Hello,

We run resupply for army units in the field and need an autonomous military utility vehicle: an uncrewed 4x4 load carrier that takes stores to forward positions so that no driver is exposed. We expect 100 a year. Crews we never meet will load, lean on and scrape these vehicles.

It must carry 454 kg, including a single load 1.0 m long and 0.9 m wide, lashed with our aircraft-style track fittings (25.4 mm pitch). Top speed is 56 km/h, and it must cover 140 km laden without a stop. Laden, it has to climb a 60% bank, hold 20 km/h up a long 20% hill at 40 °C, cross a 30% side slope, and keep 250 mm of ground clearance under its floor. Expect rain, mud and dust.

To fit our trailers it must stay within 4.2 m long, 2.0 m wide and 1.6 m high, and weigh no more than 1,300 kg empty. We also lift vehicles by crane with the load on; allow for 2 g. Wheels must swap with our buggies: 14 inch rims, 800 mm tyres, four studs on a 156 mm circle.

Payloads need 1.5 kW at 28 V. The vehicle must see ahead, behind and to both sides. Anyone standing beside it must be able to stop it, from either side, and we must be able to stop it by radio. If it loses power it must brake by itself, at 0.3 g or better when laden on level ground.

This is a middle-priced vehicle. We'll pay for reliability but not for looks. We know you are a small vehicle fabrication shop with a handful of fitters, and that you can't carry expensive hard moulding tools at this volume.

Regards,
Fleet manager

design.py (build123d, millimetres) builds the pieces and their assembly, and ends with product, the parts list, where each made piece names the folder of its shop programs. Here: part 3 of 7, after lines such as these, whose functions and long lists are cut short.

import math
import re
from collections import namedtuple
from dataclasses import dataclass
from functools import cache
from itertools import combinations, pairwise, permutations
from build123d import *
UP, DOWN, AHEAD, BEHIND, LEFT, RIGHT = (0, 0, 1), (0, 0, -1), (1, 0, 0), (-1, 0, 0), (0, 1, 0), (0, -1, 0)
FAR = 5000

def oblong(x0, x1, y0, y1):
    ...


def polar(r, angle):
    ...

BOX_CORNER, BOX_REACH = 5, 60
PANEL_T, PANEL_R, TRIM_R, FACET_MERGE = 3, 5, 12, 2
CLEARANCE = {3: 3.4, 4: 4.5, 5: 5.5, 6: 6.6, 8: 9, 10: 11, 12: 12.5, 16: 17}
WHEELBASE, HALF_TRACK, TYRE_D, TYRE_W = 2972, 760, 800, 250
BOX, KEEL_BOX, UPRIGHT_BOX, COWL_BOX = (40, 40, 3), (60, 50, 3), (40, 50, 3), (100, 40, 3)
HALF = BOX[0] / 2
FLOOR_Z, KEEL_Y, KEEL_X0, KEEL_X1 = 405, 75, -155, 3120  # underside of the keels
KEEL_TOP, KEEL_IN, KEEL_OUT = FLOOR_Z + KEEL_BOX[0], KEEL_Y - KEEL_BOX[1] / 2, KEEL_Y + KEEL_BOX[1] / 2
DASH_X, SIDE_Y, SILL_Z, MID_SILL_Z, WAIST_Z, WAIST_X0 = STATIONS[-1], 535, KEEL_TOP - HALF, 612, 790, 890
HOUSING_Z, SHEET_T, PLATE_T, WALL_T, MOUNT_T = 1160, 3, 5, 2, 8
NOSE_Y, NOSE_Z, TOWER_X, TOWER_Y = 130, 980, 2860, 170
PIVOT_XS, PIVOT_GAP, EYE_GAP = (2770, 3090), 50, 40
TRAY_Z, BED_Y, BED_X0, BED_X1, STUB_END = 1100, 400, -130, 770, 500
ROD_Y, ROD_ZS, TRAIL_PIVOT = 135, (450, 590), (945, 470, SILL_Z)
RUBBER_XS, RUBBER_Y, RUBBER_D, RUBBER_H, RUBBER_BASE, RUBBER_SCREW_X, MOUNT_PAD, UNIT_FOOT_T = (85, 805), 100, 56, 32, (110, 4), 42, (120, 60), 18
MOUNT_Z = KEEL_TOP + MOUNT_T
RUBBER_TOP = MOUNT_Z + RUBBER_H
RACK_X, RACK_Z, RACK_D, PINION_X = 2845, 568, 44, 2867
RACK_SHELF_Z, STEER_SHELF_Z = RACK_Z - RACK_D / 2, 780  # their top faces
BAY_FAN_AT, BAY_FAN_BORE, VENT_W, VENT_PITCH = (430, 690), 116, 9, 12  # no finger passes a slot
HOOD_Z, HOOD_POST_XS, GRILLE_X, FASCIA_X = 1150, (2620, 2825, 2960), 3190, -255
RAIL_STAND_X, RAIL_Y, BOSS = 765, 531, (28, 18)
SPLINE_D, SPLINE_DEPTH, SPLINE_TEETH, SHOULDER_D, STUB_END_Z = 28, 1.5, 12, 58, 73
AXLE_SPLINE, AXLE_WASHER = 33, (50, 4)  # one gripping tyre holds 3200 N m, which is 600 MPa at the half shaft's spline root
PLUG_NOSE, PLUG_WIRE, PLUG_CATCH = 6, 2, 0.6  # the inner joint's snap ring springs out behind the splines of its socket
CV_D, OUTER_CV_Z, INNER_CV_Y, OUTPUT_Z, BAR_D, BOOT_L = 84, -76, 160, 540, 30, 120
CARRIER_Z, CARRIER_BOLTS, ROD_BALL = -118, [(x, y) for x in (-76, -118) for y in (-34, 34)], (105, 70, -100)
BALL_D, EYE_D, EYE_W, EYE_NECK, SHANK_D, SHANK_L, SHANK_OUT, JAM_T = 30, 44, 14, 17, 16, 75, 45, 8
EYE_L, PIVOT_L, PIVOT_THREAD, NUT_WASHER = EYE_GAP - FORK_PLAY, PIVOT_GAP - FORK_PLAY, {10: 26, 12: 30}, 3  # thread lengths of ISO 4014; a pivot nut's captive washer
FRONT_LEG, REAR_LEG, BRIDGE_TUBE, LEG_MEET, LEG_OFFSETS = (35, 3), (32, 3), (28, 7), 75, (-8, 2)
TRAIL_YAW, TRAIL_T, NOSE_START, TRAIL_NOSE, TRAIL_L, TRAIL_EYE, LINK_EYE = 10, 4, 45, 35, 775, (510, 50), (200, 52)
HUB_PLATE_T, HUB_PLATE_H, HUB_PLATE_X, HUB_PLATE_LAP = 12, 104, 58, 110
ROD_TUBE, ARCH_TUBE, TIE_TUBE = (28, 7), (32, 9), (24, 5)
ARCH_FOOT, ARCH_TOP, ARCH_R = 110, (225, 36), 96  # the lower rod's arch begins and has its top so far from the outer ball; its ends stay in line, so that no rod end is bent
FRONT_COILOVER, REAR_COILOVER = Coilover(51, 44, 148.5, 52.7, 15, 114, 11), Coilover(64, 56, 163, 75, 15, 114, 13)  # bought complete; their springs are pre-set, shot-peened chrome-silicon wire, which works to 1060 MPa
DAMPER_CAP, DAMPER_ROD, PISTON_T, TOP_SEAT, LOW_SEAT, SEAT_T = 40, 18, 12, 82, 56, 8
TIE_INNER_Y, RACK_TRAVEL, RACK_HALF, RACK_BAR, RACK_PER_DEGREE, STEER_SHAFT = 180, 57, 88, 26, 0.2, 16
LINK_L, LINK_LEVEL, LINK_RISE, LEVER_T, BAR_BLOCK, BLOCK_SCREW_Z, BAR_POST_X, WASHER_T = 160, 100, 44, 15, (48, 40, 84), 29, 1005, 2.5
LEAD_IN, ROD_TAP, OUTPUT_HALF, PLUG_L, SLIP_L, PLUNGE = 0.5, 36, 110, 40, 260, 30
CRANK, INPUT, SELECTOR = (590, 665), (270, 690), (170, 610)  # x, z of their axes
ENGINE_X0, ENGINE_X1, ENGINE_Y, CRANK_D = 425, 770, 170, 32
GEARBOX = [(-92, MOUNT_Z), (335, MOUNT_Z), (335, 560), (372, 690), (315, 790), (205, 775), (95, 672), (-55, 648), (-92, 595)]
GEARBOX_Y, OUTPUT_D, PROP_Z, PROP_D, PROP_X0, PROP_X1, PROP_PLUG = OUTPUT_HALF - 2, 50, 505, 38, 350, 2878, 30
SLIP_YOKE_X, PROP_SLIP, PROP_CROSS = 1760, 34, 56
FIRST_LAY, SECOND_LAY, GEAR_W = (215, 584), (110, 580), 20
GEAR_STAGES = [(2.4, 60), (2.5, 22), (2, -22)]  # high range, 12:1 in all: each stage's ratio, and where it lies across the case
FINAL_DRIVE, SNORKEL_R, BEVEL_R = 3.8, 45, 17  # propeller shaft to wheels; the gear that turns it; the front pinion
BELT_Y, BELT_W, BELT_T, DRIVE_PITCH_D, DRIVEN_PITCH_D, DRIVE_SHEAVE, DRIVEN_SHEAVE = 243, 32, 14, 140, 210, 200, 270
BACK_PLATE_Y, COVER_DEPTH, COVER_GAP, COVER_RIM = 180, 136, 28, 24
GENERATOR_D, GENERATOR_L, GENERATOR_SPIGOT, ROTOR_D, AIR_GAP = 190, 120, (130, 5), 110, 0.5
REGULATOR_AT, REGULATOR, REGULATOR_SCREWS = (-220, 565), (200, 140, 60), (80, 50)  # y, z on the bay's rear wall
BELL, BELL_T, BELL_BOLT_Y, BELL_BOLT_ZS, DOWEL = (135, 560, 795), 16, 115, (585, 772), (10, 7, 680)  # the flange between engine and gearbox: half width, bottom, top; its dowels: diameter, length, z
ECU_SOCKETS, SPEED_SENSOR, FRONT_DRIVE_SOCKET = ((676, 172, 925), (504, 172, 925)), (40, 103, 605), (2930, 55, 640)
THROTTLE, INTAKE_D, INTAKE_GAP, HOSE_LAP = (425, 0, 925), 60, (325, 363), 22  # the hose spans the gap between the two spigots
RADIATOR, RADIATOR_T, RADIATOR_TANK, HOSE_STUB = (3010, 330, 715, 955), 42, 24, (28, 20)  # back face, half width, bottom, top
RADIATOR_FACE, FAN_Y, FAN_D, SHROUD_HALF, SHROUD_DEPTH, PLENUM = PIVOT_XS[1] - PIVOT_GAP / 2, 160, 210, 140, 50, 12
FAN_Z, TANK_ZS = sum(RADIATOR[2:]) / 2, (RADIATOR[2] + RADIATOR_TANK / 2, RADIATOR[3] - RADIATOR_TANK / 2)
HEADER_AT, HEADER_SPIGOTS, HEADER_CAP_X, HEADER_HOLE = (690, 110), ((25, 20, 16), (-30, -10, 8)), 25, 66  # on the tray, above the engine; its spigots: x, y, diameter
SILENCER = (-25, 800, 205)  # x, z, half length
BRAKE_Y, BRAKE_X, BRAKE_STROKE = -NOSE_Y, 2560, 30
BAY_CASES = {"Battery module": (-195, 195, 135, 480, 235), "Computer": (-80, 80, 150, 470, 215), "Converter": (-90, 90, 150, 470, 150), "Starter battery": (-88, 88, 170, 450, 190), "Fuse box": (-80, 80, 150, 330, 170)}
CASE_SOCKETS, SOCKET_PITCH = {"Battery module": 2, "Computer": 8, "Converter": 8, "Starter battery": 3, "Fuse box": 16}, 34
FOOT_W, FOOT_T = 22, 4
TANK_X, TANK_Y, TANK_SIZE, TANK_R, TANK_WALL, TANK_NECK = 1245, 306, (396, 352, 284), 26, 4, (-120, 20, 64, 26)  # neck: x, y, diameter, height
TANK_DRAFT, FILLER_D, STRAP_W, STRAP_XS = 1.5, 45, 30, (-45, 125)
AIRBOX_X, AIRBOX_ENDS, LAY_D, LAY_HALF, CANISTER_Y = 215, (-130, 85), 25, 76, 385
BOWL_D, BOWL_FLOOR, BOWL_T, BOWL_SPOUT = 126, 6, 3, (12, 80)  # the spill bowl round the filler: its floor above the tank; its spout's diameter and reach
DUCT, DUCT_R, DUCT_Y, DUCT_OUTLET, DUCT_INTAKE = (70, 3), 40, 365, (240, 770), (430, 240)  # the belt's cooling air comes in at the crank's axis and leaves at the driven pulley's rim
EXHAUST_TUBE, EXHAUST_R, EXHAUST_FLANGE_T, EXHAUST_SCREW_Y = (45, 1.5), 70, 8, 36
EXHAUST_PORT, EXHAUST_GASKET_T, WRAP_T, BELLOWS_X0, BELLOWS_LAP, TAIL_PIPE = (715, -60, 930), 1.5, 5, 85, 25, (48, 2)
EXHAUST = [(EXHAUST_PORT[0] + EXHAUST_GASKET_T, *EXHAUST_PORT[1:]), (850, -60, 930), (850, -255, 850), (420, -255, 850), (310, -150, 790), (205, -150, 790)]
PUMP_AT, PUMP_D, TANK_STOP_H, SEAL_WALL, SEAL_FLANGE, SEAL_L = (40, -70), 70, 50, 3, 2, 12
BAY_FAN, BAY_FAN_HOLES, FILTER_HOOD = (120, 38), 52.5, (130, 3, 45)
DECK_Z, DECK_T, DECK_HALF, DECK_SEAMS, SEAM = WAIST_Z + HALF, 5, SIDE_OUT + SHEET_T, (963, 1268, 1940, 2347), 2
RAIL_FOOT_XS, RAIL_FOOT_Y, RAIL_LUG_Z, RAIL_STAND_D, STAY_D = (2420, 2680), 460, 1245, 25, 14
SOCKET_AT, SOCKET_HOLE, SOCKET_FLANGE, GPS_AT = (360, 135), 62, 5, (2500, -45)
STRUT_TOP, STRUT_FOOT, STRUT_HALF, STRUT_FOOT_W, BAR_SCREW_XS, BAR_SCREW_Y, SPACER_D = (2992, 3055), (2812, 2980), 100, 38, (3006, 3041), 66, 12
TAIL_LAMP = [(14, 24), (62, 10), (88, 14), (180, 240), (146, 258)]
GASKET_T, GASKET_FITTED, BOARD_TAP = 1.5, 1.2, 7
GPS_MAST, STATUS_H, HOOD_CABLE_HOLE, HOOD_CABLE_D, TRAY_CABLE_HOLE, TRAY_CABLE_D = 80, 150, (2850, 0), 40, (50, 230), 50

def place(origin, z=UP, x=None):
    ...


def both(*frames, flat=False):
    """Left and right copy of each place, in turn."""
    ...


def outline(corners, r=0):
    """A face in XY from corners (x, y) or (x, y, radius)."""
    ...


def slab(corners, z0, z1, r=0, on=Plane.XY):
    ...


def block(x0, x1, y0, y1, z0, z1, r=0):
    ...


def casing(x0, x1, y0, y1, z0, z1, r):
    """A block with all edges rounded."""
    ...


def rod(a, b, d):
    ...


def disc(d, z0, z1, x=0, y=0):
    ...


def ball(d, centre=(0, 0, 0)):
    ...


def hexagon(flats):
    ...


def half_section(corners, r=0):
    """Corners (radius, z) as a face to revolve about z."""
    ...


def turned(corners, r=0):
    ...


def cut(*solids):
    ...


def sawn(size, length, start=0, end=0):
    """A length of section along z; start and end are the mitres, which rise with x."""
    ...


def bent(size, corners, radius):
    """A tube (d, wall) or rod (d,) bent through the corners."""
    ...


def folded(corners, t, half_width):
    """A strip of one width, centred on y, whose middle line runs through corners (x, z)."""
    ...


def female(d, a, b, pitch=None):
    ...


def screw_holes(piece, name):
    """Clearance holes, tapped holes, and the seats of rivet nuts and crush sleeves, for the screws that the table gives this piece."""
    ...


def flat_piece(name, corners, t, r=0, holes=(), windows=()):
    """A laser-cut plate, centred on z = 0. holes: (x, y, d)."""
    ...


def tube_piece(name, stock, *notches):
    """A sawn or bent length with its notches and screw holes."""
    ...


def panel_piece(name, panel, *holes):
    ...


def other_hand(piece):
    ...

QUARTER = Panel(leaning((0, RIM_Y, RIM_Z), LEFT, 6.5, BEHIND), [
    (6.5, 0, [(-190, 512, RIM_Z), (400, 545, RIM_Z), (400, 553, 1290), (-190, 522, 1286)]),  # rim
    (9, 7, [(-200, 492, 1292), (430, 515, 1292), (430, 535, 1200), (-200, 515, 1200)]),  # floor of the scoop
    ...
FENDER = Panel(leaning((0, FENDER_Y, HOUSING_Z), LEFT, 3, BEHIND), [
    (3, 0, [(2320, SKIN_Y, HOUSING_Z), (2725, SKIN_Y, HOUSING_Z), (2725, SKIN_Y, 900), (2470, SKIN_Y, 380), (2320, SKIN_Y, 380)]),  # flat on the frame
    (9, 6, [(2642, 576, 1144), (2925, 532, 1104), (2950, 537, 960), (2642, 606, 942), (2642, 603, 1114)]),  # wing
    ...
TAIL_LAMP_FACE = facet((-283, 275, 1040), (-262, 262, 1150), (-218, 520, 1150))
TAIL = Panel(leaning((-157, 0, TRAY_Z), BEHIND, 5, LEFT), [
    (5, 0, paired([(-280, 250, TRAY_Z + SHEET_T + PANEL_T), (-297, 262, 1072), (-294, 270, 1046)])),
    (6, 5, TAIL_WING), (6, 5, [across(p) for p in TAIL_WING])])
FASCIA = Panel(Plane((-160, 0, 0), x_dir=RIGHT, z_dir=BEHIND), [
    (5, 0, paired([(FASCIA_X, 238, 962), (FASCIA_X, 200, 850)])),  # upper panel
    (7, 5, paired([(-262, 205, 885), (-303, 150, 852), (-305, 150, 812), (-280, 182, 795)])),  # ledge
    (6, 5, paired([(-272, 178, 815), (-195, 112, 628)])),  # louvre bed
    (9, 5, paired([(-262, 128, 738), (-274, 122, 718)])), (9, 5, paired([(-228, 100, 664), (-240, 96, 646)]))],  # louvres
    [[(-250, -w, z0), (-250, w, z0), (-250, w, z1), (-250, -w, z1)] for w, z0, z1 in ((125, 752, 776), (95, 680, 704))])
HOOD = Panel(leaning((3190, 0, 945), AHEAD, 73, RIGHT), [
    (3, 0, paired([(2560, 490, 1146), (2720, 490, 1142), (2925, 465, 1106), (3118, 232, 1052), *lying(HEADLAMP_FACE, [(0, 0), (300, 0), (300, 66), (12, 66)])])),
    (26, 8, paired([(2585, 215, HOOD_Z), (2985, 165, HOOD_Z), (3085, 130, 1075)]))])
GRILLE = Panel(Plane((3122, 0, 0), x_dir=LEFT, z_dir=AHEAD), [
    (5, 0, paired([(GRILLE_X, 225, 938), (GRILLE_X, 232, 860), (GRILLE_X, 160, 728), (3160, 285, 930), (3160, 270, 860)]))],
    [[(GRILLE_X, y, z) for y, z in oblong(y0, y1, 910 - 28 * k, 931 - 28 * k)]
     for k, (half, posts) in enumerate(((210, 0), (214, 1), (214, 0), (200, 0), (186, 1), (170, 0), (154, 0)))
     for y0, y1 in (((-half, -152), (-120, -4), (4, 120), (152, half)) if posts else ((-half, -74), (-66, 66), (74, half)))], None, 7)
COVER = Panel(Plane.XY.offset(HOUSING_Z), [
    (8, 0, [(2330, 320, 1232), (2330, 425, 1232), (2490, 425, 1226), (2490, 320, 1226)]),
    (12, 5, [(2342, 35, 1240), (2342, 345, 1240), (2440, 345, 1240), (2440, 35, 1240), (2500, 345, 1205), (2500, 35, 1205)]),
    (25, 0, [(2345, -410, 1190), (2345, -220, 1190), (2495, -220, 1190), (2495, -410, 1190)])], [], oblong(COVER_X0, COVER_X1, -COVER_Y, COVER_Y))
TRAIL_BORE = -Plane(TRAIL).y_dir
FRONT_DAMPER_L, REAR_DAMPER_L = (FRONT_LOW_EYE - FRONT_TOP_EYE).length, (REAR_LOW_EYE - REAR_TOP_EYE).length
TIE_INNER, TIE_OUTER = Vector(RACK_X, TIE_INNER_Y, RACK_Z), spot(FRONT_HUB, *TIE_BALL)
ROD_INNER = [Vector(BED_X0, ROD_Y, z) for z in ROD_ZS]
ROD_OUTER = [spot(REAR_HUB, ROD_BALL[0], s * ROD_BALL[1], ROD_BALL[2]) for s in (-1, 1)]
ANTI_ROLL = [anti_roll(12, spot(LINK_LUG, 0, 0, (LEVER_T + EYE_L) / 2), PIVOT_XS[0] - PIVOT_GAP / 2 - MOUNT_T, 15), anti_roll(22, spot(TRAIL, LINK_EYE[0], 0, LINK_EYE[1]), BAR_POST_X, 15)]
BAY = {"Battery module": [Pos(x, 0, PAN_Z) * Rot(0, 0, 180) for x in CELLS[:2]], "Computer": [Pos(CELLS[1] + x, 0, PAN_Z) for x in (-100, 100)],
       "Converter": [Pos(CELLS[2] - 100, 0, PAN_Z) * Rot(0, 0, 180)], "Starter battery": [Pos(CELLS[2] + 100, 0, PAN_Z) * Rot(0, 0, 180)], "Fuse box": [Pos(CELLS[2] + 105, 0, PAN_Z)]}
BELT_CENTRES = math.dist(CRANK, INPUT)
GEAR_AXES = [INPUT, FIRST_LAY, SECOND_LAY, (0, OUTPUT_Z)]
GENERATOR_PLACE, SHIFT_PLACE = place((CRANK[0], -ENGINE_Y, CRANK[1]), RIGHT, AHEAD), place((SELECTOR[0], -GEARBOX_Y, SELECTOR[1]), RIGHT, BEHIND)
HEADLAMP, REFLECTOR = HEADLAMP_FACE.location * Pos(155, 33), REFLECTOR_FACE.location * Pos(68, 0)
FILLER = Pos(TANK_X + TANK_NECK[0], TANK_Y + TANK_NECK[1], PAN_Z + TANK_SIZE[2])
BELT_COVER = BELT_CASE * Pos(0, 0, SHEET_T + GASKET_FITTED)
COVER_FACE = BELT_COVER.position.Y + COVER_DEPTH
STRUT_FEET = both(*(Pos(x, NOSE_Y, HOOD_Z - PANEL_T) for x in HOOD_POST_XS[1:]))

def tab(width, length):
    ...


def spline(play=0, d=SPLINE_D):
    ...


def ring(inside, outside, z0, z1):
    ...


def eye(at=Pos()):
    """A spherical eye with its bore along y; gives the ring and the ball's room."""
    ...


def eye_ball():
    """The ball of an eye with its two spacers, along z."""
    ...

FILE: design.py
def make_hub_plate():
    face = HALF_TRACK + CARRIER_Z - HUB_PLATE_T / 2
    side = Vector(TRAIL_PIVOT) + TRAIL_BORE * (EYE_GAP / 2 + TRAIL_T + HUB_PLATE_T / 2)
    kink = side.X - (face - side.Y) / math.tan(math.radians(TRAIL_YAW))
    lap = polar(HUB_PLATE_LAP, -TRAIL_YAW)
    with BuildPart() as plate:
        add(folded([(HUB_PLATE_X, 0), (kink, 0), (kink + lap[0], lap[1])], HUB_PLATE_T, HUB_PLATE_H / 2))
        screw_holes(plate, "Hub plate")
    return plate.part


def threaded_rod(size, length):
    """A thick tube, tapped at both ends for its rod ends."""
    with BuildPart() as tube:
        add(sawn(size, length))
        cut(disc(SHANK_D, 0, ROD_TAP), disc(SHANK_D, length - ROD_TAP, length))
    return tube.part


def make_upper_radius_rod():
    return threaded_rod(ROD_TUBE, (ROD_OUTER[1] - ROD_INNER[1]).length - 2 * SHANK_OUT)


LOWER_ROD_L = (ROD_OUTER[0] - ROD_INNER[0]).length
ARCH = [(0, 0, SHANK_OUT), (0, 0, ARCH_FOOT), (ARCH_TOP[1], 0, ARCH_TOP[0]), (0, 0, LOWER_ROD_L - ARCH_FOOT), (0, 0, LOWER_ROD_L - SHANK_OUT)]


def make_lower_radius_rod():
    z0, z1 = ARCH[0][2], ARCH[-1][2]
    return tube_piece("Lower radius rod", bent(ARCH_TUBE, ARCH, ARCH_R), disc(SHANK_D, z0, z0 + ROD_TAP), disc(SHANK_D, z1 - ROD_TAP, z1))


def make_tie_rod():
    return threaded_rod(TIE_TUBE, (TIE_OUTER - TIE_INNER).length - 2 * SHANK_OUT)


# ---------------------------------------------------------------- coil-overs

def piston_z(c):
    """The piston's top, from the upper eye, as the vehicle stands."""
    return DAMPER_CAP + 6 + c.bump


def damper_body(c):
    ring, room = eye()
    end = piston_z(c) + PISTON_T + c.droop
    with BuildPart() as body:
        revolve(half_section([(0, 19), (8, 19), (12, DAMPER_CAP - 8), (c.tube / 2, DAMPER_CAP), (c.tube / 2, end + PISTON_T), (DAMPER_ROD / 2 + 0.03, end + PISTON_T),
                              (DAMPER_ROD / 2 + 0.03, end), (c.piston / 2, end), (c.piston / 2, DAMPER_CAP + 6), (0, DAMPER_CAP + 6)]), Axis.Z)
        add(ring)
        cut(room)
    return body.part


def damper_rod(c, length, turn):
    ring, room = eye(Pos(0, 0, length) * Rot(0, 0, turn))
    top, seat = piston_z(c), length - LOW_SEAT
    with BuildPart() as piece:
        revolve(half_section([(0, top), (c.piston / 2 - 0.03, top), (c.piston / 2 - 0.03, top + PISTON_T), (DAMPER_ROD / 2, top + PISTON_T), (DAMPER_ROD / 2, seat - 14), (20, seat - 14), (23, seat - 6),
                              (c.outer / 2 - c.wire - 1, seat - 6), (c.outer / 2 - c.wire - 1, seat), (c.outer / 2, seat), (c.outer / 2, seat + SEAT_T), (13, seat + SEAT_T + 6), (8, length - 19), (0, length - 19)]), Axis.Z)
        add(ring)
        cut(room)
    return piece.part


def spring_collar(c):
    """The threaded ring that sets the preload, with holes for a pin spanner."""
    spigot = c.outer / 2 - c.wire - 1
    with BuildPart() as collar:
        revolve(half_section([(c.tube / 2, -SEAT_T), (c.outer / 2, -SEAT_T), (c.outer / 2, 0), (spigot, 0), (spigot, 6), (c.tube / 2, 6)]), Axis.Z)
        with Locations((0, 0, -SEAT_T / 2)), PolarLocations(c.outer / 2, 6):
            Cylinder(2.5, 16, rotation=(0, 90, 0), mode=Mode.SUBTRACT)
    return collar.part


def make_front_collar():
    return spring_collar(FRONT_COILOVER)


def make_rear_collar():
    return spring_collar(REAR_COILOVER)


def make_front_damper():
    return damper_body(FRONT_COILOVER)


def make_front_damper_rod():
    return damper_rod(FRONT_COILOVER, FRONT_DAMPER_L, 0)


def make_front_damper_ball():
    return eye_ball()


def make_rear_damper():
    return damper_body(REAR_COILOVER)


def make_rear_damper_rod():
    return damper_rod(REAR_COILOVER, REAR_DAMPER_L, 90 + TRAIL_YAW)


def make_rear_damper_ball():
    return eye_ball()


def coil(c, length):
    """A spring as fitted, with closed and ground ends."""
    closed, turns, r = c.wire + 0.5, c.coils + 2, (c.outer - c.wire) / 2
    height = lambda t: closed * t + (length - closed * turns) * min(max((t - 1) / c.coils, 0), 1)
    path = Edge.make_spline([Vector(*polar(r, 30 * k), height(k / 12)) for k in range(12 * turns + 1)])
    with BuildPart() as spring:
        add(Solid.sweep(place(path @ 0, path % 0) * Face(Wire.make_circle(c.wire / 2)), path, is_frenet=True))
        cut(disc(2 * c.outer, -c.wire, 0), disc(2 * c.outer, length, length + c.wire))
    return spring.part


def make_front_spring():
    return coil(FRONT_COILOVER, FRONT_DAMPER_L - TOP_SEAT - LOW_SEAT)


def make_rear_spring():
    return coil(REAR_COILOVER, REAR_DAMPER_L - TOP_SEAT - LOW_SEAT)


# ---------------------------------------------------------------- anti-roll bars

def torsion_bar(bar):
    """Half of a bar, from its middle."""
    end, shoulder = bar.end.Y - 0.2, bar.block.Y - BAR_BLOCK[1] / 2 - 0.2
    with BuildPart() as piece:
        add([disc(bar.d, 0, shoulder - 10), disc(SPLINE_D + 6, shoulder - 10, shoulder), disc(SPLINE_D - 0.1, shoulder, bar.end.Y - LEVER_T), slab(spline(0.03), bar.end.Y - LEVER_T, end)])
        cut(disc(10, end - 22, end))
    return piece.part


def bar_threads(bar):
    return [female(10, (0, 0, bar.end.Y - 0.2), (0, 0, bar.end.Y - 22))]


def make_left_front_bar():
    return torsion_bar(ANTI_ROLL[0])


def make_right_front_bar():
    return torsion_bar(ANTI_ROLL[0])


def make_left_rear_bar():
    return torsion_bar(ANTI_ROLL[1])


def make_right_rear_bar():
    return torsion_bar(ANTI_ROLL[1])


def lever_place(bar):
    return place(bar.end - (0, LEVER_T / 2, 0), LEFT, bar.top - (0, EYE_L / 2, 0) - bar.end)


def lever(name, bar):
    length = (bar.top - (0, EYE_L / 2, 0) - bar.end).length
    with BuildPart() as piece:
        extrude(outline([(-26, -26, 24), (20, -26, 40), (length + 16, -14, 13), (length + 16, 14, 13), (20, 26, 40), (-26, 26, 24)]), LEVER_T / 2, both=True)
        cut(slab(spline(), -LEVER_T, LEVER_T))
        screw_holes(piece, name)
    return piece.part


def make_front_lever():
    return lever("Front lever", ANTI_ROLL[0])


def make_rear_lever():
    return lever("Rear lever", ANTI_ROLL[1])


def make_bar_block():
    l, w, h = BAR_BLOCK
    with BuildPart() as piece:
        Box(l, h, w)
        Hole(SPLINE_D / 2)
        screw_holes(piece, "Bar block")
    return piece.part


def make_bar_post():
    return flat_piece("Bar post", oblong(-HALF, HALF, KEEL_TOP, WAIST_Z - HALF), MOUNT_T)


def make_bar_bracket():
    return flat_piece("Bar bracket", oblong(NOSE_Y - HALF + BOX_CORNER, ANTI_ROLL[0].block.Y + BAR_BLOCK[1] / 2, -BAR_BLOCK[2] / 2, BAR_BLOCK[2] / 2), MOUNT_T, 5)


def make_bar_washer():
    return ring(10.5, 30, 0, WASHER_T)


def make_link_lug():
    return flat_piece("Link lug", tab(BOX[0] - 4, LINK_RISE - REAR_LEG[0] / 2), LEVER_T)


def make_link():
    length = LINK_L - 2 * SHANK_OUT
    return tube_piece("Link", sawn(TIE_TUBE, length), disc(SHANK_D, 0, length))


# ---------------------------------------------------------------- steering

def make_rack_housing():
    x = PINION_X - RACK_X
    bellows = [(RACK_D / 2 - (1 if k % 2 else 5), RACK_HALF - 36 + 4 * k) for k in range(10)]
    with BuildPart() as housing:
        add(Rot(90, 0, 0) * turned([(0, RACK_HALF), *reversed(bellows), (RACK_D / 2, RACK_HALF - 38), (RACK_D / 2, 38 - RACK_HALF), *((r, -z) for r, z in bellows), (0, -RACK_HALF)]))
        add([disc(38, -RACK_D / 2, 50, x), block(-42, 40, -50, 50, -RACK_D / 2, 12 - RACK_D / 2, 8)])
        cut(rod((0, -RACK_HALF, 0), (0, RACK_HALF, 0), RACK_BAR + 0.1), disc(STEER_SHAFT + 0.1, -14, 50, x))
        screw_holes(housing, "Rack housing")
    return housing.part


def make_rack():
    y, w = TIE_INNER_Y, EYE_GAP / 2
    with BuildPart() as rack:
        add(rod((0, 34 - y, 0), (0, y - 34, 0), RACK_BAR))
        for s in (-1, 1):
            add(slab([(s * (y - 35), -15), (s * (y + 15), -15, 14), (s * (y + 15), 15, 14), (s * (y - 35), 15)], -w - 6, w + 6, on=Plane.YZ))
            cut(block(-w, w, *sorted((s * (y - 26), s * (y + 20))), -20, 20))
        screw_holes(rack, "Rack")
    return rack.part


def make_pinion():
    with BuildPart() as pinion:
        add([disc(STEER_SHAFT, -13.9, 52), slab(hexagon(13), 52, 75)])
    return pinion.part


def make_steering_shaft():
    z0, z1 = RACK_Z + 52, STEER_SHELF_Z - 22
    with BuildPart() as shaft:
        add([disc(18, z0, z1), disc(30, z0, z0 + 28), disc(30, z1 - 28, z1), ball(36, (0, 0, z0 + 42)), ball(36, (0, 0, z1 - 42))])
        cut(slab(hexagon(13), z0, z0 + 24), slab(hexagon(13), z1 - 24, z1))
    return shaft.part


def make_steering_unit():
    with BuildPart() as unit:
        add([block(-58, 58, -58, 58, 0, 10, 12), disc(112, 8, 62), disc(60, 60, 105)])  # foot, worm wheel case, angle sensor
        add([rod((40, 48, 44), (-72, 48, 44), 46), rod((-70, 48, 44), (-190, 48, 44), 80), casing(-170, -60, -30, 70, 78, 116, 6)])  # worm, motor, inverter
        add([*(block(-165, -65, y, y + 3, 115, 132) for y in range(-24, 66, 11)), rod((-85, -28, 97), (-85, -44, 97), 24)])  # fins, socket
        cut(disc(24.1, 0, 55))
        screw_holes(unit, "Steering unit")
    return unit.part


def make_steering_output():
    with BuildPart() as shaft:
        add([disc(24, -22, 54.9), slab(hexagon(13), -45, -22)])
    return shaft.part


# ---------------------------------------------------------------- power train

def along_y(centre, y0, y1, d):
    return rod((centre[0], y0, centre[1]), (centre[0], y1, centre[1]), d)


def along_x(x0, x1, z, d, y=0):
    return rod((x0, y, z), (x1, y, z), d)


def make_rubber_mount():
    """Rubber bonded between its base and its tapped core, under a cap that holds the core if the rubber tears."""
    (l, t), r = RUBBER_BASE, RUBBER_D / 2
    with BuildPart() as mount:
        extrude(outline(oblong(-l / 2, l / 2, -r, r), 18), t)
        revolve(half_section([(0, t), (r - 1, t), (r - 3, RUBBER_H - 10, 4), (r - 9, RUBBER_H - 7), (r - 9, RUBBER_H), (0, RUBBER_H)]), Axis.Z)
        screw_holes(mount, "Rubber mount")
    return mount.part


def feet(x0, x1, y0):
    return [block(x0, x1, *sorted((s * y0, s * (RUBBER_Y + RUBBER_D / 2))), RUBBER_TOP, RUBBER_TOP + UNIT_FOOT_T, 12) for s in (-1, 1)]


def make_engine():
    x0, x1, y, (w, z0, z1), (spigot, deep), (pin, proud, pin_z) = ENGINE_X0, ENGINE_X1, ENGINE_Y, BELL, GENERATOR_SPIGOT, DOWEL
    with BuildPart() as engine:
        add(slab([(x0, 545), (x1, 545), (x1, 720), (700, 790), (480, 790), (x0, 740)], -y, y, 25, Plane.XZ))  # crankcase
        add([casing(x0 + 10, x1 - 35, -130, 130, MOUNT_Z, 570, 10), casing(505, 675, -140, 140, 770, 900, 18), casing(490, 690, -160, 160, 890, 975, 14), casing(505, 675, -150, 150, 965, 1020, 22)])  # sump, block, head, cam cover
        add([block(x, x + 8, -y - 5, y + 5, 560, 730) for x in (445, 700, 735)])
        add([casing(THROTTLE[0] + 25, 495, -110, 110, THROTTLE[2] - 35, THROTTLE[2] + 35, 15), along_y((735, 790), -120, 60, 76), along_x(760, 830, 620, 76)])  # plenum, starter, oil filter
        add([along_y(CRANK, 0, BACK_PLATE_Y, 150), block(680, EXHAUST_PORT[0], -112, 90, 900, 960, 8)])  # belt case boss, exhaust manifold
        add([slab(oblong(-w, w, z0, z1), x0, x0 + 60, 16, Plane.YZ), *(place((x0, s * BELL_BOLT_Y, pin_z), BEHIND) * turned([(0, 0), (pin / 2, 0), (pin / 2, proud - 1), (pin / 2 - 1, proud), (0, proud)]) for s in (-1, 1))])
        add([*feet(x1 - 60, RUBBER_XS[1] + RUBBER_D / 2, 72), *(block(x1 - 50, x1 + 10, *sorted((s * 80, s * 120)), RUBBER_TOP + 5, 580, 8) for s in (-1, 1))])
        add([casing(520, 660, 150, 185, 885, 965, 6), rod(*ECU_SOCKETS, 22)])  # ECU
        cut(along_y(CRANK, -y, BACK_PLATE_Y, CRANK_D + 0.1), block(x0, x1, -PROP_CROSS / 2 - 1, PROP_CROSS / 2 + 1, MOUNT_Z, PROP_Z + PROP_CROSS / 2 + 2))
        cut(GENERATOR_PLACE * turned([(0, 0), (spigot / 2 + 1, 0), (spigot / 2 + 0.02, -1), (spigot / 2 + 0.02, -deep - 1), (0, -deep - 1)]))
        screw_holes(engine, "Engine")
    return engine.part


def make_crankshaft():
    with BuildPart() as shaft:
        add([disc(CRANK_D, -ENGINE_Y, BELT_Y - 50), slab(spline(0.03), BELT_Y - 50, BELT_Y + 50), slab(spline(0.03), -ENGINE_Y - 60, -ENGINE_Y)])
        screw_holes(shaft, "Crankshaft")
    return shaft.part


def gears(k, grow=0):
    """The pitch cylinders on the gearbox's k-th shaft, along z; with the first lay shaft's gear for the front output."""
    found = [(FIRST_LAY[1] - PROP_Z - SNORKEL_R, 0, GEAR_W - 2)] * (k == 1)
    for n, (ratio, y) in enumerate(GEAR_STAGES):
        pinion = math.dist(*GEAR_AXES[n:n + 2]) / (1 + ratio)
        found += [(pinion, y, GEAR_W)] * (n == k) + [(pinion * ratio, y, GEAR_W)] * (n == k - 1)
    return [disc(2 * (r + grow) - 0.4, y - w / 2 - grow / 10, y + w / 2 + grow / 10) for r, y, w in found]


def on_axis(x, z):
    return place((x, 0, z), LEFT, UP)

def make_gearbox():
    y, x, (w, z0, z1), pad = GEARBOX_Y, FIRST_LAY[0], BELL, MOUNT_PAD[0] / 2 + 8
    with BuildPart() as case:
        add(slab(GEARBOX, 25 - y, y - 25, 30, Plane.XZ))
        add([along_y((0, OUTPUT_Z), -y, y, 120), along_y(INPUT, -y + 12, BACK_PLATE_Y, 116), along_y(SELECTOR, -y, y - 15, 130), along_x(300, PROP_X0 - 5, PROP_Z + 1, 62)])
        add([along_y((0, OUTPUT_Z), -40, -4, 170), along_x(x - 15, x + 15, PROP_Z, 2 * SNORKEL_R + 8)])  # bellies between the keels
        add([along_y(c, -30, 30, 22) for c in ((-84, 600), (-50, 646), (30, 662), (130, 705), (210, 772), (312, 785))])  # bolt bosses on the split line
        add([slab(oblong(-70, 70, z0 + 10, z1 - 30), 310, ENGINE_X0, 16, Plane.YZ), slab(oblong(-w, w, z0, z1), ENGINE_X0 - BELL_T, ENGINE_X0, 16, Plane.YZ)])  # neck and flange to the engine
        add([*feet(RUBBER_XS[0] - RUBBER_D / 2, RUBBER_XS[0] + RUBBER_D / 2, 50), rod(SPEED_SENSOR, Vector(SPEED_SENSOR) - (0, 30, 0), 18)])
        cut(*(block(RUBBER_XS[0] - pad, RUBBER_XS[0] + pad, *sorted((s * 62, s * 140)), MOUNT_Z, RUBBER_TOP) for s in (-1, 1)))
        cut(*(along_x(ENGINE_X0 - BELL_T, ENGINE_X0, DOWEL[2], DOWEL[0] + 0.04, s * BELL_BOLT_Y) for s in (-1, 1)))
        cut(along_y((0, OUTPUT_Z), -y, y, OUTPUT_D + 0.1), along_y(INPUT, 0, BACK_PLATE_Y, CRANK_D + 0.1), along_y(SELECTOR, -y, -40, 20.1))
        cut(along_x(x, PROP_X0, PROP_Z, CRANK_D + 0.1), along_x(x - 10.1, x + 10.1, PROP_Z, 2 * SNORKEL_R + 2), *(along_y(c, -LAY_HALF - 0.1, LAY_HALF + 0.1, LAY_D + 0.1) for c in GEAR_AXES[1:3]))
        cut(*(on_axis(*c) * gear for k, c in enumerate(GEAR_AXES) for gear in gears(k, 1)))
        screw_holes(case, "Gearbox")
    return case.part


def lay_shaft(k):
    with BuildPart() as shaft:
        add([disc(LAY_D, -LAY_HALF, LAY_HALF), *gears(k)])
    return shaft.part


def make_first_lay_shaft():
    return lay_shaft(1)


def make_second_lay_shaft():
    return lay_shaft(2)


def make_gearbox_input():
    with BuildPart() as shaft:
        add([disc(CRANK_D, 0.1, BELT_Y - 50), slab(spline(0.03), BELT_Y - 50, BELT_Y + 50), *gears(0)])
        screw_holes(shaft, "Gearbox input")
    return shaft.part


def output_shaft(wheel):
    with BuildPart() as shaft:
        Cylinder(OUTPUT_D / 2, 2 * OUTPUT_HALF)
        add(wheel)
        for s in (-1, 1):
            floor = s * (OUTPUT_HALF - PLUG_L)
            cut(slab(spline(0, AXLE_SPLINE), *sorted((s * OUTPUT_HALF, floor))), disc(AXLE_SPLINE + 1, floor, floor - s * (PLUG_NOSE + 2)))
    return shaft.part


def make_gearbox_output():
    return output_shaft(gears(3))


def pinion_shaft(name, length, r):
    with BuildPart() as shaft:
        add([disc(CRANK_D, GEAR_W - length, 0), disc(2 * r, -length, GEAR_W - length), slab(spline(0.03), 0, PROP_PLUG)])
        screw_holes(shaft, name)
    return shaft.part


def make_gearbox_pinion():
    return pinion_shaft("Gearbox pinion", PROP_X0 - FIRST_LAY[0] + GEAR_W / 2, SNORKEL_R)


def make_front_drive():
    x, y = WHEELBASE, GEARBOX_Y
    with BuildPart() as case:
        add([casing(2896, 3048, -70, 70, MOUNT_Z, 616, 24), along_y((x, OUTPUT_Z), -y + 22, y - 22, 126), along_y((x, OUTPUT_Z), -y, y, 84), along_x(PROP_X1 + 12, x, PROP_Z + 1, 60)])
        add([block(2912, 3033, -52, 52, MOUNT_Z, 510), *(block(x - 60, x + 60, k, k + 5, 600, 624) for k in range(-42, 42, 16)), rod(FRONT_DRIVE_SOCKET, Vector(FRONT_DRIVE_SOCKET) - (0, 0, 40), 18)])
        cut(along_y((x, OUTPUT_Z), -y, y, OUTPUT_D + 0.1), along_x(PROP_X1, x - 28, PROP_Z, CRANK_D + 0.1), along_x(x - 28.2 - GEAR_W, x - 28, PROP_Z, 2 * BEVEL_R + 2))
        cut(along_y((x, OUTPUT_Z), BEVEL_R + 0.4, BEVEL_R + 14.1, 2 * BEVEL_R * FINAL_DRIVE + 2))
        screw_holes(case, "Front drive")
    return case.part


def make_front_drive_output():
    return output_shaft(disc(2 * BEVEL_R * FINAL_DRIVE, BEVEL_R + 0.5, BEVEL_R + 14))


def make_front_drive_pinion():
    return pinion_shaft("Front drive pinion", WHEELBASE - 28.1 - PROP_X1, BEVEL_R)


def make_rear_propeller_shaft():
    slip = SLIP_YOKE_X - PROP_X0
    with BuildPart() as shaft:
        add([disc(PROP_D, 0, slip - PROP_SLIP), disc(46, 0, 36), ball(PROP_CROSS, (0, 0, 54)), slab(spline(0.03), slip - PROP_SLIP, slip + PROP_PLUG)])
        cut(slab(spline(), 0, PROP_PLUG + 2))
        screw_holes(shaft, "Rear propeller shaft")
    return shaft.part


def make_front_propeller_shaft():
    length = PROP_X1 - SLIP_YOKE_X
    with BuildPart() as shaft:
        add([disc(PROP_D, 0, length), disc(46, 0, 76), disc(46, length - 36, length), ball(PROP_CROSS, (0, 0, 92)), ball(PROP_CROSS, (0, 0, length - 54))])  # yokes and their crosses
        cut(slab(spline(), 0, PROP_PLUG + PROP_SLIP), slab(spline(), length - PROP_PLUG - 2, length))
        screw_holes(shaft, "Front propeller shaft")
    return shaft.part


def make_centre_bearing():
    with BuildPart() as housing:
        add([block(-20, 20, -55, 55, MOUNT_Z, MOUNT_Z + 26, 6), along_x(-16, 16, PROP_Z + 4, 70)])
        cut(along_x(-20, 20, PROP_Z, PROP_D + 0.1))
        screw_holes(housing, "Centre bearing")
    return housing.part


def pulley(sheave, pitch_d, spider):
    """Two conical sheaves round the belt, and the housing of the flyweights or the helix; z is measured from the belt's middle."""
    root, w, flare = (pitch_d - BELT_T) / 2, BELT_W / 2, (sheave - pitch_d + BELT_T) / 2 * math.tan(math.radians(13))
    with BuildPart() as piece:
        revolve(half_section([(0, -50), (30, -50), (45, -w - 20), (sheave / 2, -w - flare - 5), (sheave / 2, -w - flare), (root, -w), (root, w), (sheave / 2, w + flare), (sheave / 2, w + flare + 5),
                              (spider / 2, w + 22), (spider / 2, 66), (22, 66), (22, 56), (0, 56)]), Axis.Z)
        cut(slab(spline(), -50, 52), *(Rot(0, 0, 60 * k) * block(spider / 2 - 22, spider, -15, 15, w + 28, 60) for k in range(6)))
        cut(disc(CLEARANCE[12], 0, 70))
    return piece.part


def make_drive_pulley():
    return pulley(DRIVE_SHEAVE, DRIVE_PITCH_D, 170)


def make_driven_pulley():
    return pulley(DRIVEN_SHEAVE, DRIVEN_PITCH_D, 110)


def two_circles(d0, d1):
    """The outline round a circle at the crank and one at the gearbox's input."""
    a = math.degrees(math.acos((d0 - d1) / 2 / BELT_CENTRES))
    p, q = (lambda turn: (*polar(d0 / 2, turn), 0)), (lambda turn: Vector(*polar(d1 / 2, turn)) + (BELT_CENTRES, 0))
    return Face(Wire([Edge.make_three_point_arc(p(a), p(180), p(-a)), Edge.make_line(p(-a), q(-a)), Edge.make_three_point_arc(q(-a), q(0), q(a)), Edge.make_line(q(a), p(a))]))


def make_drive_belt():
    with BuildPart() as belt:
        extrude(two_circles(DRIVE_PITCH_D + BELT_T, DRIVEN_PITCH_D + BELT_T), BELT_W / 2, both=True)
        extrude(two_circles(DRIVE_PITCH_D - BELT_T, DRIVEN_PITCH_D - BELT_T), BELT_W, both=True, mode=Mode.SUBTRACT)
    return belt.part


def belt_case_outline(grow):
    return two_circles(DRIVE_SHEAVE + 2 * (COVER_GAP + grow), DRIVEN_SHEAVE + 2 * (COVER_GAP + grow))


def make_belt_back_plate():
    with BuildPart() as plate:
        extrude(belt_case_outline(COVER_RIM), SHEET_T)
        cut(*(disc(CRANK_D + 12, 0, SHEET_T, x) for x in (0, BELT_CENTRES)))
        screw_holes(plate, "Belt back plate")
    return plate.part


def belt_cover_shape(grow):
    """The forming tool of the belt cover; grown by the wall, it is the cover's outside."""
    lean = math.tan(math.radians(5))
    wires = [Pos(0, 0, z) * belt_case_outline(grow - PANEL_T - z * lean).outer_wire() for z in (-20, COVER_DEPTH - PANEL_T + grow)]
    solid = Solid.make_loft(wires, ruled=True)
    return solid.fillet(16 + grow, solid.faces().sort_by(Axis.Z)[-1].edges())


def make_belt_gasket():
    with BuildPart() as gasket:
        extrude(belt_case_outline(COVER_RIM), GASKET_T)
        extrude(belt_case_outline(0), GASKET_T, mode=Mode.SUBTRACT)
        screw_holes(gasket, "Belt gasket")
    return gasket.part


def make_belt_cover():
    with BuildPart() as cover:
        extrude(belt_case_outline(COVER_RIM), PANEL_T)
        add(belt_cover_shape(PANEL_T))
        cut(belt_cover_shape(0), block(-FAR, FAR, -FAR, FAR, -FAR, 0))
        cut(*(BELT_COVER.inverse() * along_y(at, BELT_Y, FAR, DUCT[0]) for at in (CRANK, DUCT_OUTLET)))
        screw_holes(cover, "Belt cover")
    return cover.part


def duct(at, *corners):
    """A flexible duct whose elbow snaps into the belt cover with a bead on each side of the wall."""
    (x, z), r, inside = at, DUCT[0] / 2, COVER_FACE - PANEL_T
    with BuildPart() as hose:
        add(bent(DUCT, [(x, inside - 3, z), (x, DUCT_Y, z), *corners], DUCT_R))
        add([place((x, y, z), LEFT) * turned(oblong(r - 1, r + bead, 0, 3)) for y, bead in ((inside - 3, 1.2), (COVER_FACE, 4))])
    return hose.part


def make_belt_inlet_duct():
    return duct(CRANK, (CRANK[0], DUCT_Y, 830), (*DUCT_INTAKE, 980), (*DUCT_INTAKE, TRAY_Z + 28))


def make_belt_outlet_duct():
    return duct(DUCT_OUTLET, (DUCT_OUTLET[0], DUCT_Y, 900), (90, DUCT_Y, 900))


def make_belt_air_filter():
    """It stands on the tray under the platform, out of the wheels' spray."""
    r = DUCT[0] / 2
    with BuildPart() as pod:
        revolve(half_section([(r, 0), (r + 10, 0), (r + 10, 3), (r + 4, 3), (r + 4, 25), (r + 15, 28), (r + 15, 110, 8), (0, 110), (0, 100), (r, 100)]), Axis.Z)
    return pod.part


def make_generator():
    with BuildPart() as case:
        add([disc(GENERATOR_SPIGOT[0], -GENERATOR_SPIGOT[1], 0), disc(GENERATOR_D + 24, 0, 10), disc(GENERATOR_D - 20, 0, GENERATOR_L), block(-30, 30, -GENERATOR_D / 2 - 25, -60, 40, 100, 6)])
        add([Rot(0, 0, 15 * k) * block(80, GENERATOR_D / 2, -2, 2, 30, GENERATOR_L - 4) for k in range(24) if k % 6 != 3])
        cut(disc(ROTOR_D + 2 * AIR_GAP, -GENERATOR_SPIGOT[1], GENERATOR_L - 20), disc(28, 0, GENERATOR_L))
        screw_holes(case, "Generator")
    return case.part


def make_generator_rotor():
    with BuildPart() as rotor:
        add([disc(CRANK_D, 0, 1), disc(ROTOR_D, 1, GENERATOR_L - 21)])
        cut(slab(spline(), 0, 62), disc(CLEARANCE[12], 0, 70), disc(28, 70, GENERATOR_L))
    return rotor.part


def make_charge_regulator():
    l, w, h = REGULATOR
    with BuildPart() as case:
        add([block(-l / 2, l / 2, -w / 2, w / 2, 0, h, 10), *(block(x - 1.5, x + 1.5, 10 - w / 2, w / 2 - 10, h, h + 18) for x in range(-36, 37, 12))])
        add([disc(34, h, h + 18, s * (l / 2 - 28)) for s in (-1, 1)])  # sockets for the generator's phases and the battery
        screw_holes(case, "Charge regulator")
    return case.part


def make_throttle_body():
    with BuildPart() as body:
        add([along_x(INTAKE_GAP[1] - THROTTLE[0], 25, 0, INTAKE_D), block(17, 25, -48, 48, -30, 30), casing(-34, 10, -88, -24, -55, 22, 8)])  # bore, flange, motor
        cut(along_x(INTAKE_GAP[1] - THROTTLE[0], 25, 0, 48.1), along_y((-10, 0), -60, 28, 8.1))
        screw_holes(body, "Throttle body")
    return body.part


def make_throttle_valve():
    with BuildPart() as valve:
        add([along_y((0, 0), -59.9, 27.9, 8), along_x(-1, 1, 0, 47.6)])
    return valve.part


def make_shift_motor():
    with BuildPart() as case:
        add([disc(124, 0, 8), disc(84, 0, 52), rod((-20, 45, 30), (-150, 45, 30), 58), rod((-150, 45, 30), (-164, 45, 30), 20)])
        cut(disc(20.1, 0, 40))
        screw_holes(case, "Shift motor")
    return case.part


def make_shift_shaft():
    with BuildPart() as shaft:
        add(disc(20, 40.1 - GEARBOX_Y, 39.9))
    return shaft.part


def make_radiator():
    """The coolant comes in at the top and runs down; four bosses stand it off the uprights."""
    (x, y, z0, z1), (d, l) = RADIATOR, HOSE_STUB
    front = x + RADIATOR_T
    with BuildPart() as core:
        add([block(x, front, -y, y, z0, z1, 4), *(along_x(x - l, x, z, d - 6) for z in TANK_ZS), *(along_x(front, RADIATOR_FACE, z, 22, s * NOSE_Y) for z in TANK_ZS for s in (-1, 1))])
        add(along_x(front, front + 10, TANK_ZS[1], 14, y - 40))  # bleed screw
        cut(*(block(x, front, k - 4.5, k + 4.5, z0 + RADIATOR_TANK, z1 - RADIATOR_TANK) for k in range(18 - y, y - 12, 12)))  # air ways between the tubes
        screw_holes(core, "Radiator")
    return core.part


def make_fan_shroud():
    """A pan over half of the core, the fan's ring, and a flat motor on four struts; the air comes from +z."""
    w, h, back = SHROUD_HALF, (RADIATOR[3] - RADIATOR[2]) / 2, -SHROUD_DEPTH
    with BuildPart() as shroud:
        add([block(-w, w, -h, h, -PLENUM, 0, 8), disc(FAN_D + 14, back, 0)])
        cut(block(3 - w, w - 3, RADIATOR_TANK - h, h - RADIATOR_TANK, 3 - PLENUM, 0), disc(FAN_D + 6, back, 0))
        add([disc(84, back, back + 16), *(Rot(0, 0, 45 + 90 * k) * block(-FAN_D / 2 - 5, FAN_D / 2 + 5, -3, 3, back, back + 8) for k in (0, 1))])
        cut(disc(10.1, back + 2, back + 16))
        screw_holes(shroud, "Fan shroud")
    return shroud.part


def make_fan():
    back = -SHROUD_DEPTH
    with BuildPart() as fan:
        add([disc(10, back + 2.1, -10), disc(80, back + 17, -5), *(Rot(0, 0, 360 / 7 * k) * Pos(0, 0, -19) * Rot(25, 0, 0) * block(30, FAN_D / 2 - 5, -26, 26, -1.5, 1.5) for k in range(7))])
    return fan.part


def make_header_tank():
    with BuildPart() as tank:
        add([casing(-50, 50, -80, 80, 0, 88, 10), disc(34, 80, 100, HEADER_CAP_X), disc(46, 100, 114, HEADER_CAP_X)])  # tank, neck, pressure cap
        add([disc(d, -22, 0, x, y) for x, y, d in HEADER_SPIGOTS])
        screw_holes(tank, "Header tank")
    return tank.part


def make_silencer():
    """Its tail pipe turns to the rear, past the tyre and the brake hose."""
    (x, z, y), inlet, (d, wall) = SILENCER, EXHAUST[-1], EXHAUST_TUBE
    oval = oblong(x - 75, x + 75, z - 115, z + 115)
    with BuildPart() as can:
        add([slab(oval, -y, y, 72, Plane.XZ), *(slab(oblong(x - 79, x + 79, z - 119, z + 119), s * y - 4, s * y + 4, 76, Plane.XZ) for s in (-1, 1))])
        add([block(BED_X0 + HALF, x - 60, -KEEL_Y - 18, KEEL_Y + 18, z - 48, z + 48), along_x(x, BELLOWS_X0, inlet[2], d, inlet[1])])  # bracket, inlet
        add(bent(TAIL_PIPE, [(x, y, z - 50), (x, y + 55, z - 50), (x - 145, y + 55, z - 50)], 40))
        cut(along_x(x + 40, BELLOWS_X0, inlet[2], d - 2 * wall, inlet[1]))
        screw_holes(can, "Silencer")
    return can.part


def pleated(bore, length, lap, wall, pleats, rise, clips=2):
    """A pleated sleeve along z from 0, with a cuff at each end; the first cuff, or both, have a clip."""
    r, step = bore / 2, (length - 2 * lap) / (2 * pleats)
    middle = [(rise * (k % 2), lap + step * k) for k in range(2 * pleats + 1)]
    clip = lambda z: [(r + wall, z - 6), (r + wall + 1, z - 6), (r + wall + 1, z + 6), (r + wall, z + 6)]
    with BuildPart() as piece:
        revolve(half_section([(r, 0), (r + wall, 0), *clip(lap / 2), *((r + wall + h, z) for h, z in middle), *clip(length - lap / 2) * (clips - 1), (r + wall, length), (r, length), *((r + h, z) for h, z in reversed(middle))]), Axis.Z)
        add([block(r + wall - 1, r + wall + 9, -10, 10, z - 5, z + 5, 2) for z in (lap / 2, length - lap / 2)[:clips]])  # the clips' screws
    return piece.part


def make_exhaust_bellows():
    """It takes up the engine's rocking and the pipe's 5 mm of growth."""
    return pleated(EXHAUST_TUBE[0], EXHAUST[-1][0] - BELLOWS_X0 + 2 * BELLOWS_LAP, BELLOWS_LAP, 2, 10, 7, clips=1)


def make_exhaust_wrap():
    ends = [Vector(EXHAUST[0]) + (25, 0, 0), Vector(EXHAUST[-1]) + (BELLOWS_LAP + 8, 0, 0)]
    return tube_piece("Exhaust wrap", bent((EXHAUST_TUBE[0] + 2 * WRAP_T, WRAP_T), [ends[0], *EXHAUST[1:-1], ends[1]], EXHAUST_R))


def make_exhaust_pipe():
    return tube_piece("Exhaust pipe", bent(EXHAUST_TUBE, EXHAUST, EXHAUST_R))


def port_plate(name, t, bore):
    return flat_piece(name, oblong(-EXHAUST_SCREW_Y - 12, EXHAUST_SCREW_Y + 12, -30, 30), t, 20, [(0, 0, bore)])


def make_exhaust_flange():
    return port_plate("Exhaust flange", EXHAUST_FLANGE_T, EXHAUST_TUBE[0] + 0.2)


def make_exhaust_gasket():
    return port_plate("Exhaust gasket", EXHAUST_GASKET_T, EXHAUST_TUBE[0] - 2 * EXHAUST_TUBE[1])


def make_airbox():
    (x0, x1), mouth, z = AIRBOX_ENDS, INTAKE_GAP[0] - AIRBOX_X, THROTTLE[2] - TRAY_Z
    hose = pleated(INTAKE_D, INTAKE_GAP[1] - INTAKE_GAP[0] + 2 * HOSE_LAP, HOSE_LAP, 4, 2, 6)  # its two humps take up the engine's rocking
    with BuildPart() as box:
        add([casing(x0, x1, -150, 150, -210, 0, 24), block(x0 - 6, x1 + 6, -156, 156, -60, -52, 28), block(x0 + 20, x1 - 20, -130, 130, -10, 0, 10), along_x(0, mouth, z, INTAKE_D)])
        add([block(x0 - 6, x1 + 6, -170, 150, -222, -220, 20), *(disc(16, -221, -205, x, y) for x in (x0 + 40, x1 - 40) for y in (-110, 110))])  # heat shield on its studs
        cut(along_x(x1 - 20, mouth, z, INTAKE_D - 8))
        add(place((mouth - HOSE_LAP, 0, z), AHEAD, UP) * hose)
        screw_holes(box, "Airbox")
    return box.part


def make_vapour_canister():
    with BuildPart() as can:
        add([casing(-100, 100, -45, 45, -80, 0, 8), *(along_x(90, 116, z, 10, -30) for z in (-25, -55))])
        screw_holes(can, "Vapour canister")
    return can.part


def make_brake_actuator():
    """Ball screw, motor and fail-safe spring behind a tandem master cylinder; it pushes along +x."""
    with BuildPart() as case:
        add([casing(-150, 20, -36, 36, -36, 36, 10), block(-140, 10, -20, 20, 30, 45), along_x(-150, -20, -62, 62), casing(-165, -140, -36, 36, -96, 36, 8), *(along_y((x, -62), 0, 44, 20) for x in (-80, -45))])
        cut(along_x(-80, 20, 0, 16.1))
        screw_holes(case, "Brake actuator")
    return case.part


def make_brake_pushrod():
    with BuildPart() as push:
        add(along_x(-79.9, 40, 0, 16))
    return push.part


def make_master_cylinder():
    """Above 2 MPa the rear brakes get a quarter of the rise. The spring's 1 kN gives 5 MPa in front and 2.75 behind: 0.4 g laden and 0.56 g empty, with the rear wheels rolling."""
    with BuildPart() as cylinder:
        add([block(20, 30, -34, 34, -22, 22), along_x(20, 150, 0, 36), casing(55, 140, -62, -14, -5, 42, 8)])
        add([block(32, 68, -12, 12, -48, -10, 4), along_y((120, 0), 0, 40, 18)])  # the rear circuit's proportioning valve, pressure sensor
        cut(along_x(20, 40.1 + BRAKE_STROKE, 0, 16.1))
        screw_holes(cylinder, "Master cylinder")
    return cylinder.part


# ---------------------------------------------------------------- the bay under the deck

def case_screws(name):
    x0, x1, y0, y1, _ = BAY_CASES[name]
    return [at * Pos(x, y, FOOT_T) for at in BAY[name] for x in (x0 + 8, x1 - 8) for y in (y0 - FOOT_W / 2, y1 + FOOT_W / 2)]


def case_sockets(name):
    """The mouths of a case's sockets, in rows of four from the top."""
    count, (_, _, y0, _, h) = CASE_SOCKETS[name], BAY_CASES[name]
    return [Vector((k % 4 - (min(count, 4) - 1) / 2) * SOCKET_PITCH, y0 - 18, h - 30 - k // 4 * SOCKET_PITCH) for k in range(count)]


def bay_case(name, fins=0):
    """A sealed case on two feet, with cooling fins on top and its sockets toward the tunnel."""
    x0, x1, y0, y1, h = BAY_CASES[name]
    with BuildPart() as case:
        add([casing(x0, x1, y0, y1, 0, h, 8), block(x0, x1, y0 - FOOT_W, y1 + FOOT_W, 0, FOOT_T, 6)])
        add([rod(p, p + (0, 23, 0), 26) for p in case_sockets(name)])
        add([block(x, x + 3, y0 + 15, y1 - 15, h - 2, h + fins) for x in range(x0 + 14, x1 - 14, 12)] if fins else [block(x0 - 2, x1 + 2, y0 - 2, y1 + 2, h - 14, h - 10, 9)])
        screw_holes(case, name)
    return case.part


def make_battery_module():
    return bay_case("Battery module")


def make_computer():
    return bay_case("Computer", 25)


def make_converter():
    return bay_case("Converter", 20)


def make_starter_battery():
    return bay_case("Starter battery")


def make_fuse_box():
    return bay_case("Fuse box")


def make_bay_fan_frame():
    """It blows along +z, into the bay."""
    w, h = BAY_FAN[0] / 2, BAY_FAN[1]
    with BuildPart() as frame:
        extrude(outline(oblong(-w, w, -w, w), 6), h)
        cut(disc(BAY_FAN_BORE, 0, h))
        add([disc(54, h - 5, h), *(Rot(0, 0, 90 * k) * block(-w + 1, w - 1, -2.5, 2.5, h - 5, h) for k in (0, 1))])  # motor on its struts
        cut(disc(8.1, h - 5, h - 1))
        screw_holes(frame, "Bay fan frame")
    return frame.part


def make_bay_fan():
    h = BAY_FAN[1]
    with BuildPart() as fan:
        add([disc(8, 2, h - 1.1), disc(54, 2, h - 6), *(Rot(0, 0, 72 * k) * Pos(0, 0, 17) * Rot(35, 0, 0) * block(20, BAY_FAN_BORE / 2 - 4, -18, 18, -1, 1) for k in range(5))])
    return fan.part


def make_bay_fan_filter():
    """A hood over a filter mat, open downward (-x)."""
    (w, t, h), r = FILTER_HOOD, BAY_FAN_BORE / 2
    with BuildPart() as hood:
        add([block(-w / 2, w / 2, -w / 2, w / 2, 0, t, 6), turned([(0, 0), (r + 4, 0), (r + 4, h, 10), (0, h)])])
        cut(disc(BAY_FAN_BORE, 0, h - 10), block(-w, 0, -40, 40, 12, h - 10))
        screw_holes(hood, "Bay fan filter")
    return hood.part


def tank_shape(wall):
    """The tank's outside, or its room; it parts at half height."""
    (l, w, h), (x, y, d, neck), lean = TANK_SIZE, TANK_NECK, TANK_SIZE[2] / 2 * math.tan(math.radians(TANK_DRAFT))
    wires = [Pos(0, 0, z) * outline(oblong(k - l / 2, l / 2 - k, k - w / 2, w / 2 - k), TANK_R + 6 - k).outer_wire() for z, k in ((wall, wall + lean), (h / 2, wall), (h - wall, wall + lean))]
    solid = Solid.make_loft(wires, ruled=True)
    ends = solid.faces().filter_by(Axis.Z)
    solid = solid.fillet(TANK_R - 6 - wall, ends[0].edges() + ends[1].edges())
    root = [(0, h - 20), (d / 2 + 12, h - 20), (d / 2 + 12, h - wall), (d / 2 + 2 - wall, h - wall, 4 + wall)]
    return solid.fuse(Pos(x, y) * turned([*root, (d / 2 - wall, h + neck - wall, 8 - wall), (0, h + neck - wall)]))


def make_fuel_tank():
    with BuildPart() as tank:
        add(tank_shape(0))
        cut(tank_shape(TANK_WALL), disc(FILLER_D, TANK_SIZE[2], FAR, *TANK_NECK[:2]), disc(PUMP_D, TANK_SIZE[2] / 2, FAR, *PUMP_AT))
    return tank.part


def tank_seal(hole):
    """A rubber grommet in a hole of the tank: the spigot squeezes its wall by a fifth, and its lip hooks under the tank's wall."""
    r, squeezed = hole / 2, SEAL_WALL / 4
    with BuildPart() as seal:
        revolve(half_section([(r - SEAL_WALL, SEAL_FLANGE), (r + 6, SEAL_FLANGE), (r + 6, 0), (r + squeezed, 0), (r + squeezed, -TANK_WALL - 1), (r + 2.5, -TANK_WALL - 1), (r - 1, -SEAL_L), (r - SEAL_WALL, -SEAL_L)]), Axis.Z)
    return seal.part


def make_cap_seal():
    return tank_seal(FILLER_D)


def make_pump_seal():
    return tank_seal(PUMP_D)


def make_fuel_cap():
    with BuildPart() as cap:
        add([disc(FILLER_D - 2 * SEAL_WALL, -16, SEAL_FLANGE), disc(TANK_NECK[2] + 6, SEAL_FLANGE, 16), block(-30, 30, -7, 7, 16, 34, 5)])
    return cap.part


def make_spill_bowl():
    """Its rim snaps into the deck and its collar grips the tank's neck; what is spilt or rains in leaves by the spout."""
    r, t, (d, neck), under = BOWL_D / 2, BOWL_T, TANK_NECK[2:], DECK_Z - FILLER.position.Z
    grip = lambda z: (d / 2 + 2 * (1 - z / neck) - 0.5, z)
    top, floor = under + DECK_T, BOWL_FLOOR + t
    with BuildPart() as bowl:
        revolve(half_section([grip(BOWL_FLOOR), (r, BOWL_FLOOR, 4), (r, under - 6), (r + 1.2, under), (r, under), (r, top), (r + 6, top), (r + 6, top + 2), (r - t, top + 2), (r - t, floor),
                              (d / 2 + 5, floor), (d / 2 + 4, floor + 8), grip(floor + 8)]), Axis.Z)
        add(along_y((0, floor + 4), r - 2, BOWL_SPOUT[1], BOWL_SPOUT[0]))
        cut(along_y((0, floor + 4), r - 6, BOWL_SPOUT[1], BOWL_SPOUT[0] - 4.5))
    return bowl.part


def make_fuel_pump():
    """A bead on its spigot hooks under the seal."""
    with BuildPart() as pump:
        add([disc(PUMP_D + 20, SEAL_FLANGE, 8), disc(PUMP_D - 2 * SEAL_WALL, -SEAL_L, SEAL_FLANGE), disc(PUMP_D - SEAL_WALL, -SEAL_L - 3, -SEAL_L), disc(56, 12 - TANK_SIZE[2], -SEAL_L),
             casing(-16, 16, -30, 10, 4, 30, 4)])
    return pump.part


def make_tank_stop():
    return flat_piece("Tank stop", [(-50, 0), (50, 0), (50, TANK_STOP_H, 10), (-50, TANK_STOP_H, 10)], PLATE_T)


def make_tank_strap():
    w, h, t = TANK_SIZE[1] / 2 + WALL_T / 2, TANK_SIZE[2] + WALL_T / 2, WALL_T / 2
    with BuildPart() as strap:
        add(folded([(-w - 26, t), (-w, t), (-w, h), (w, h), (w, t), (w + 26, t)], WALL_T, STRAP_W / 2))
        screw_holes(strap, "Tank strap")
    return strap.part


# ---------------------------------------------------------------- formed panels

def make_left_quarter():
    return panel_piece("Left quarter", QUARTER, disc(RAIL_STAND_D + 4, RAIL_LUG_Z - 40, RAIL_LUG_Z + 20, RAIL_STAND_X, RAIL_Y))


def make_right_quarter():
    return other_hand(make_left_quarter())


def make_left_fender():
    return panel_piece("Left fender", FENDER)


def make_right_fender():
    return other_hand(make_left_fender())


def lamp_wire_holes(at):
    return [p * disc(12, -8, 4) for p in both(at)]


def make_tail_panel():
    return panel_piece("Tail panel", TAIL, *lamp_wire_holes(TAIL_LAMP_FACE.location * Pos(88, 110)))


def make_fascia():
    return panel_piece("Fascia", FASCIA)


def make_hood():
    return panel_piece("Hood", HOOD, *lamp_wire_holes(HEADLAMP), disc(HOOD_CABLE_D, HOOD_Z - 8, HOOD_Z + 4, *HOOD_CABLE_HOLE), *(at * disc(SPACER_D + 1, -4, 8) for at in STRUT_FEET))


def make_grille():
    return panel_piece("Grille", GRILLE)


def make_housing_cover():
    return panel_piece("Housing cover", COVER, disc(12, HOUSING_Z - 1, HOUSING_Z + 5, GPS_AT[0] - 40, GPS_AT[1]))


def lens(name, corners, height, r):
    """A lamp with a bevelled lens, on its back face."""
    with BuildPart() as lamp:
        extrude(outline(corners, r), height)
        chamfer(lamp.faces().sort_by(Axis.Z)[-1].edges(), r - 2)
        screw_holes(lamp, name)
    return lamp.part


def make_left_tail_lamp():
    return lens("Left tail lamp", TAIL_LAMP, 16, 8)


def make_right_tail_lamp():
    return other_hand(make_left_tail_lamp())


def make_headlamp():
    return lens("Headlamp", [(-125, -14), (105, -23), (128, 0), (105, 23), (-125, 14)], 14, 7)


def make_reflector():
    return lens("Reflector", oblong(-66, 66, -15, 15), 5, 5)
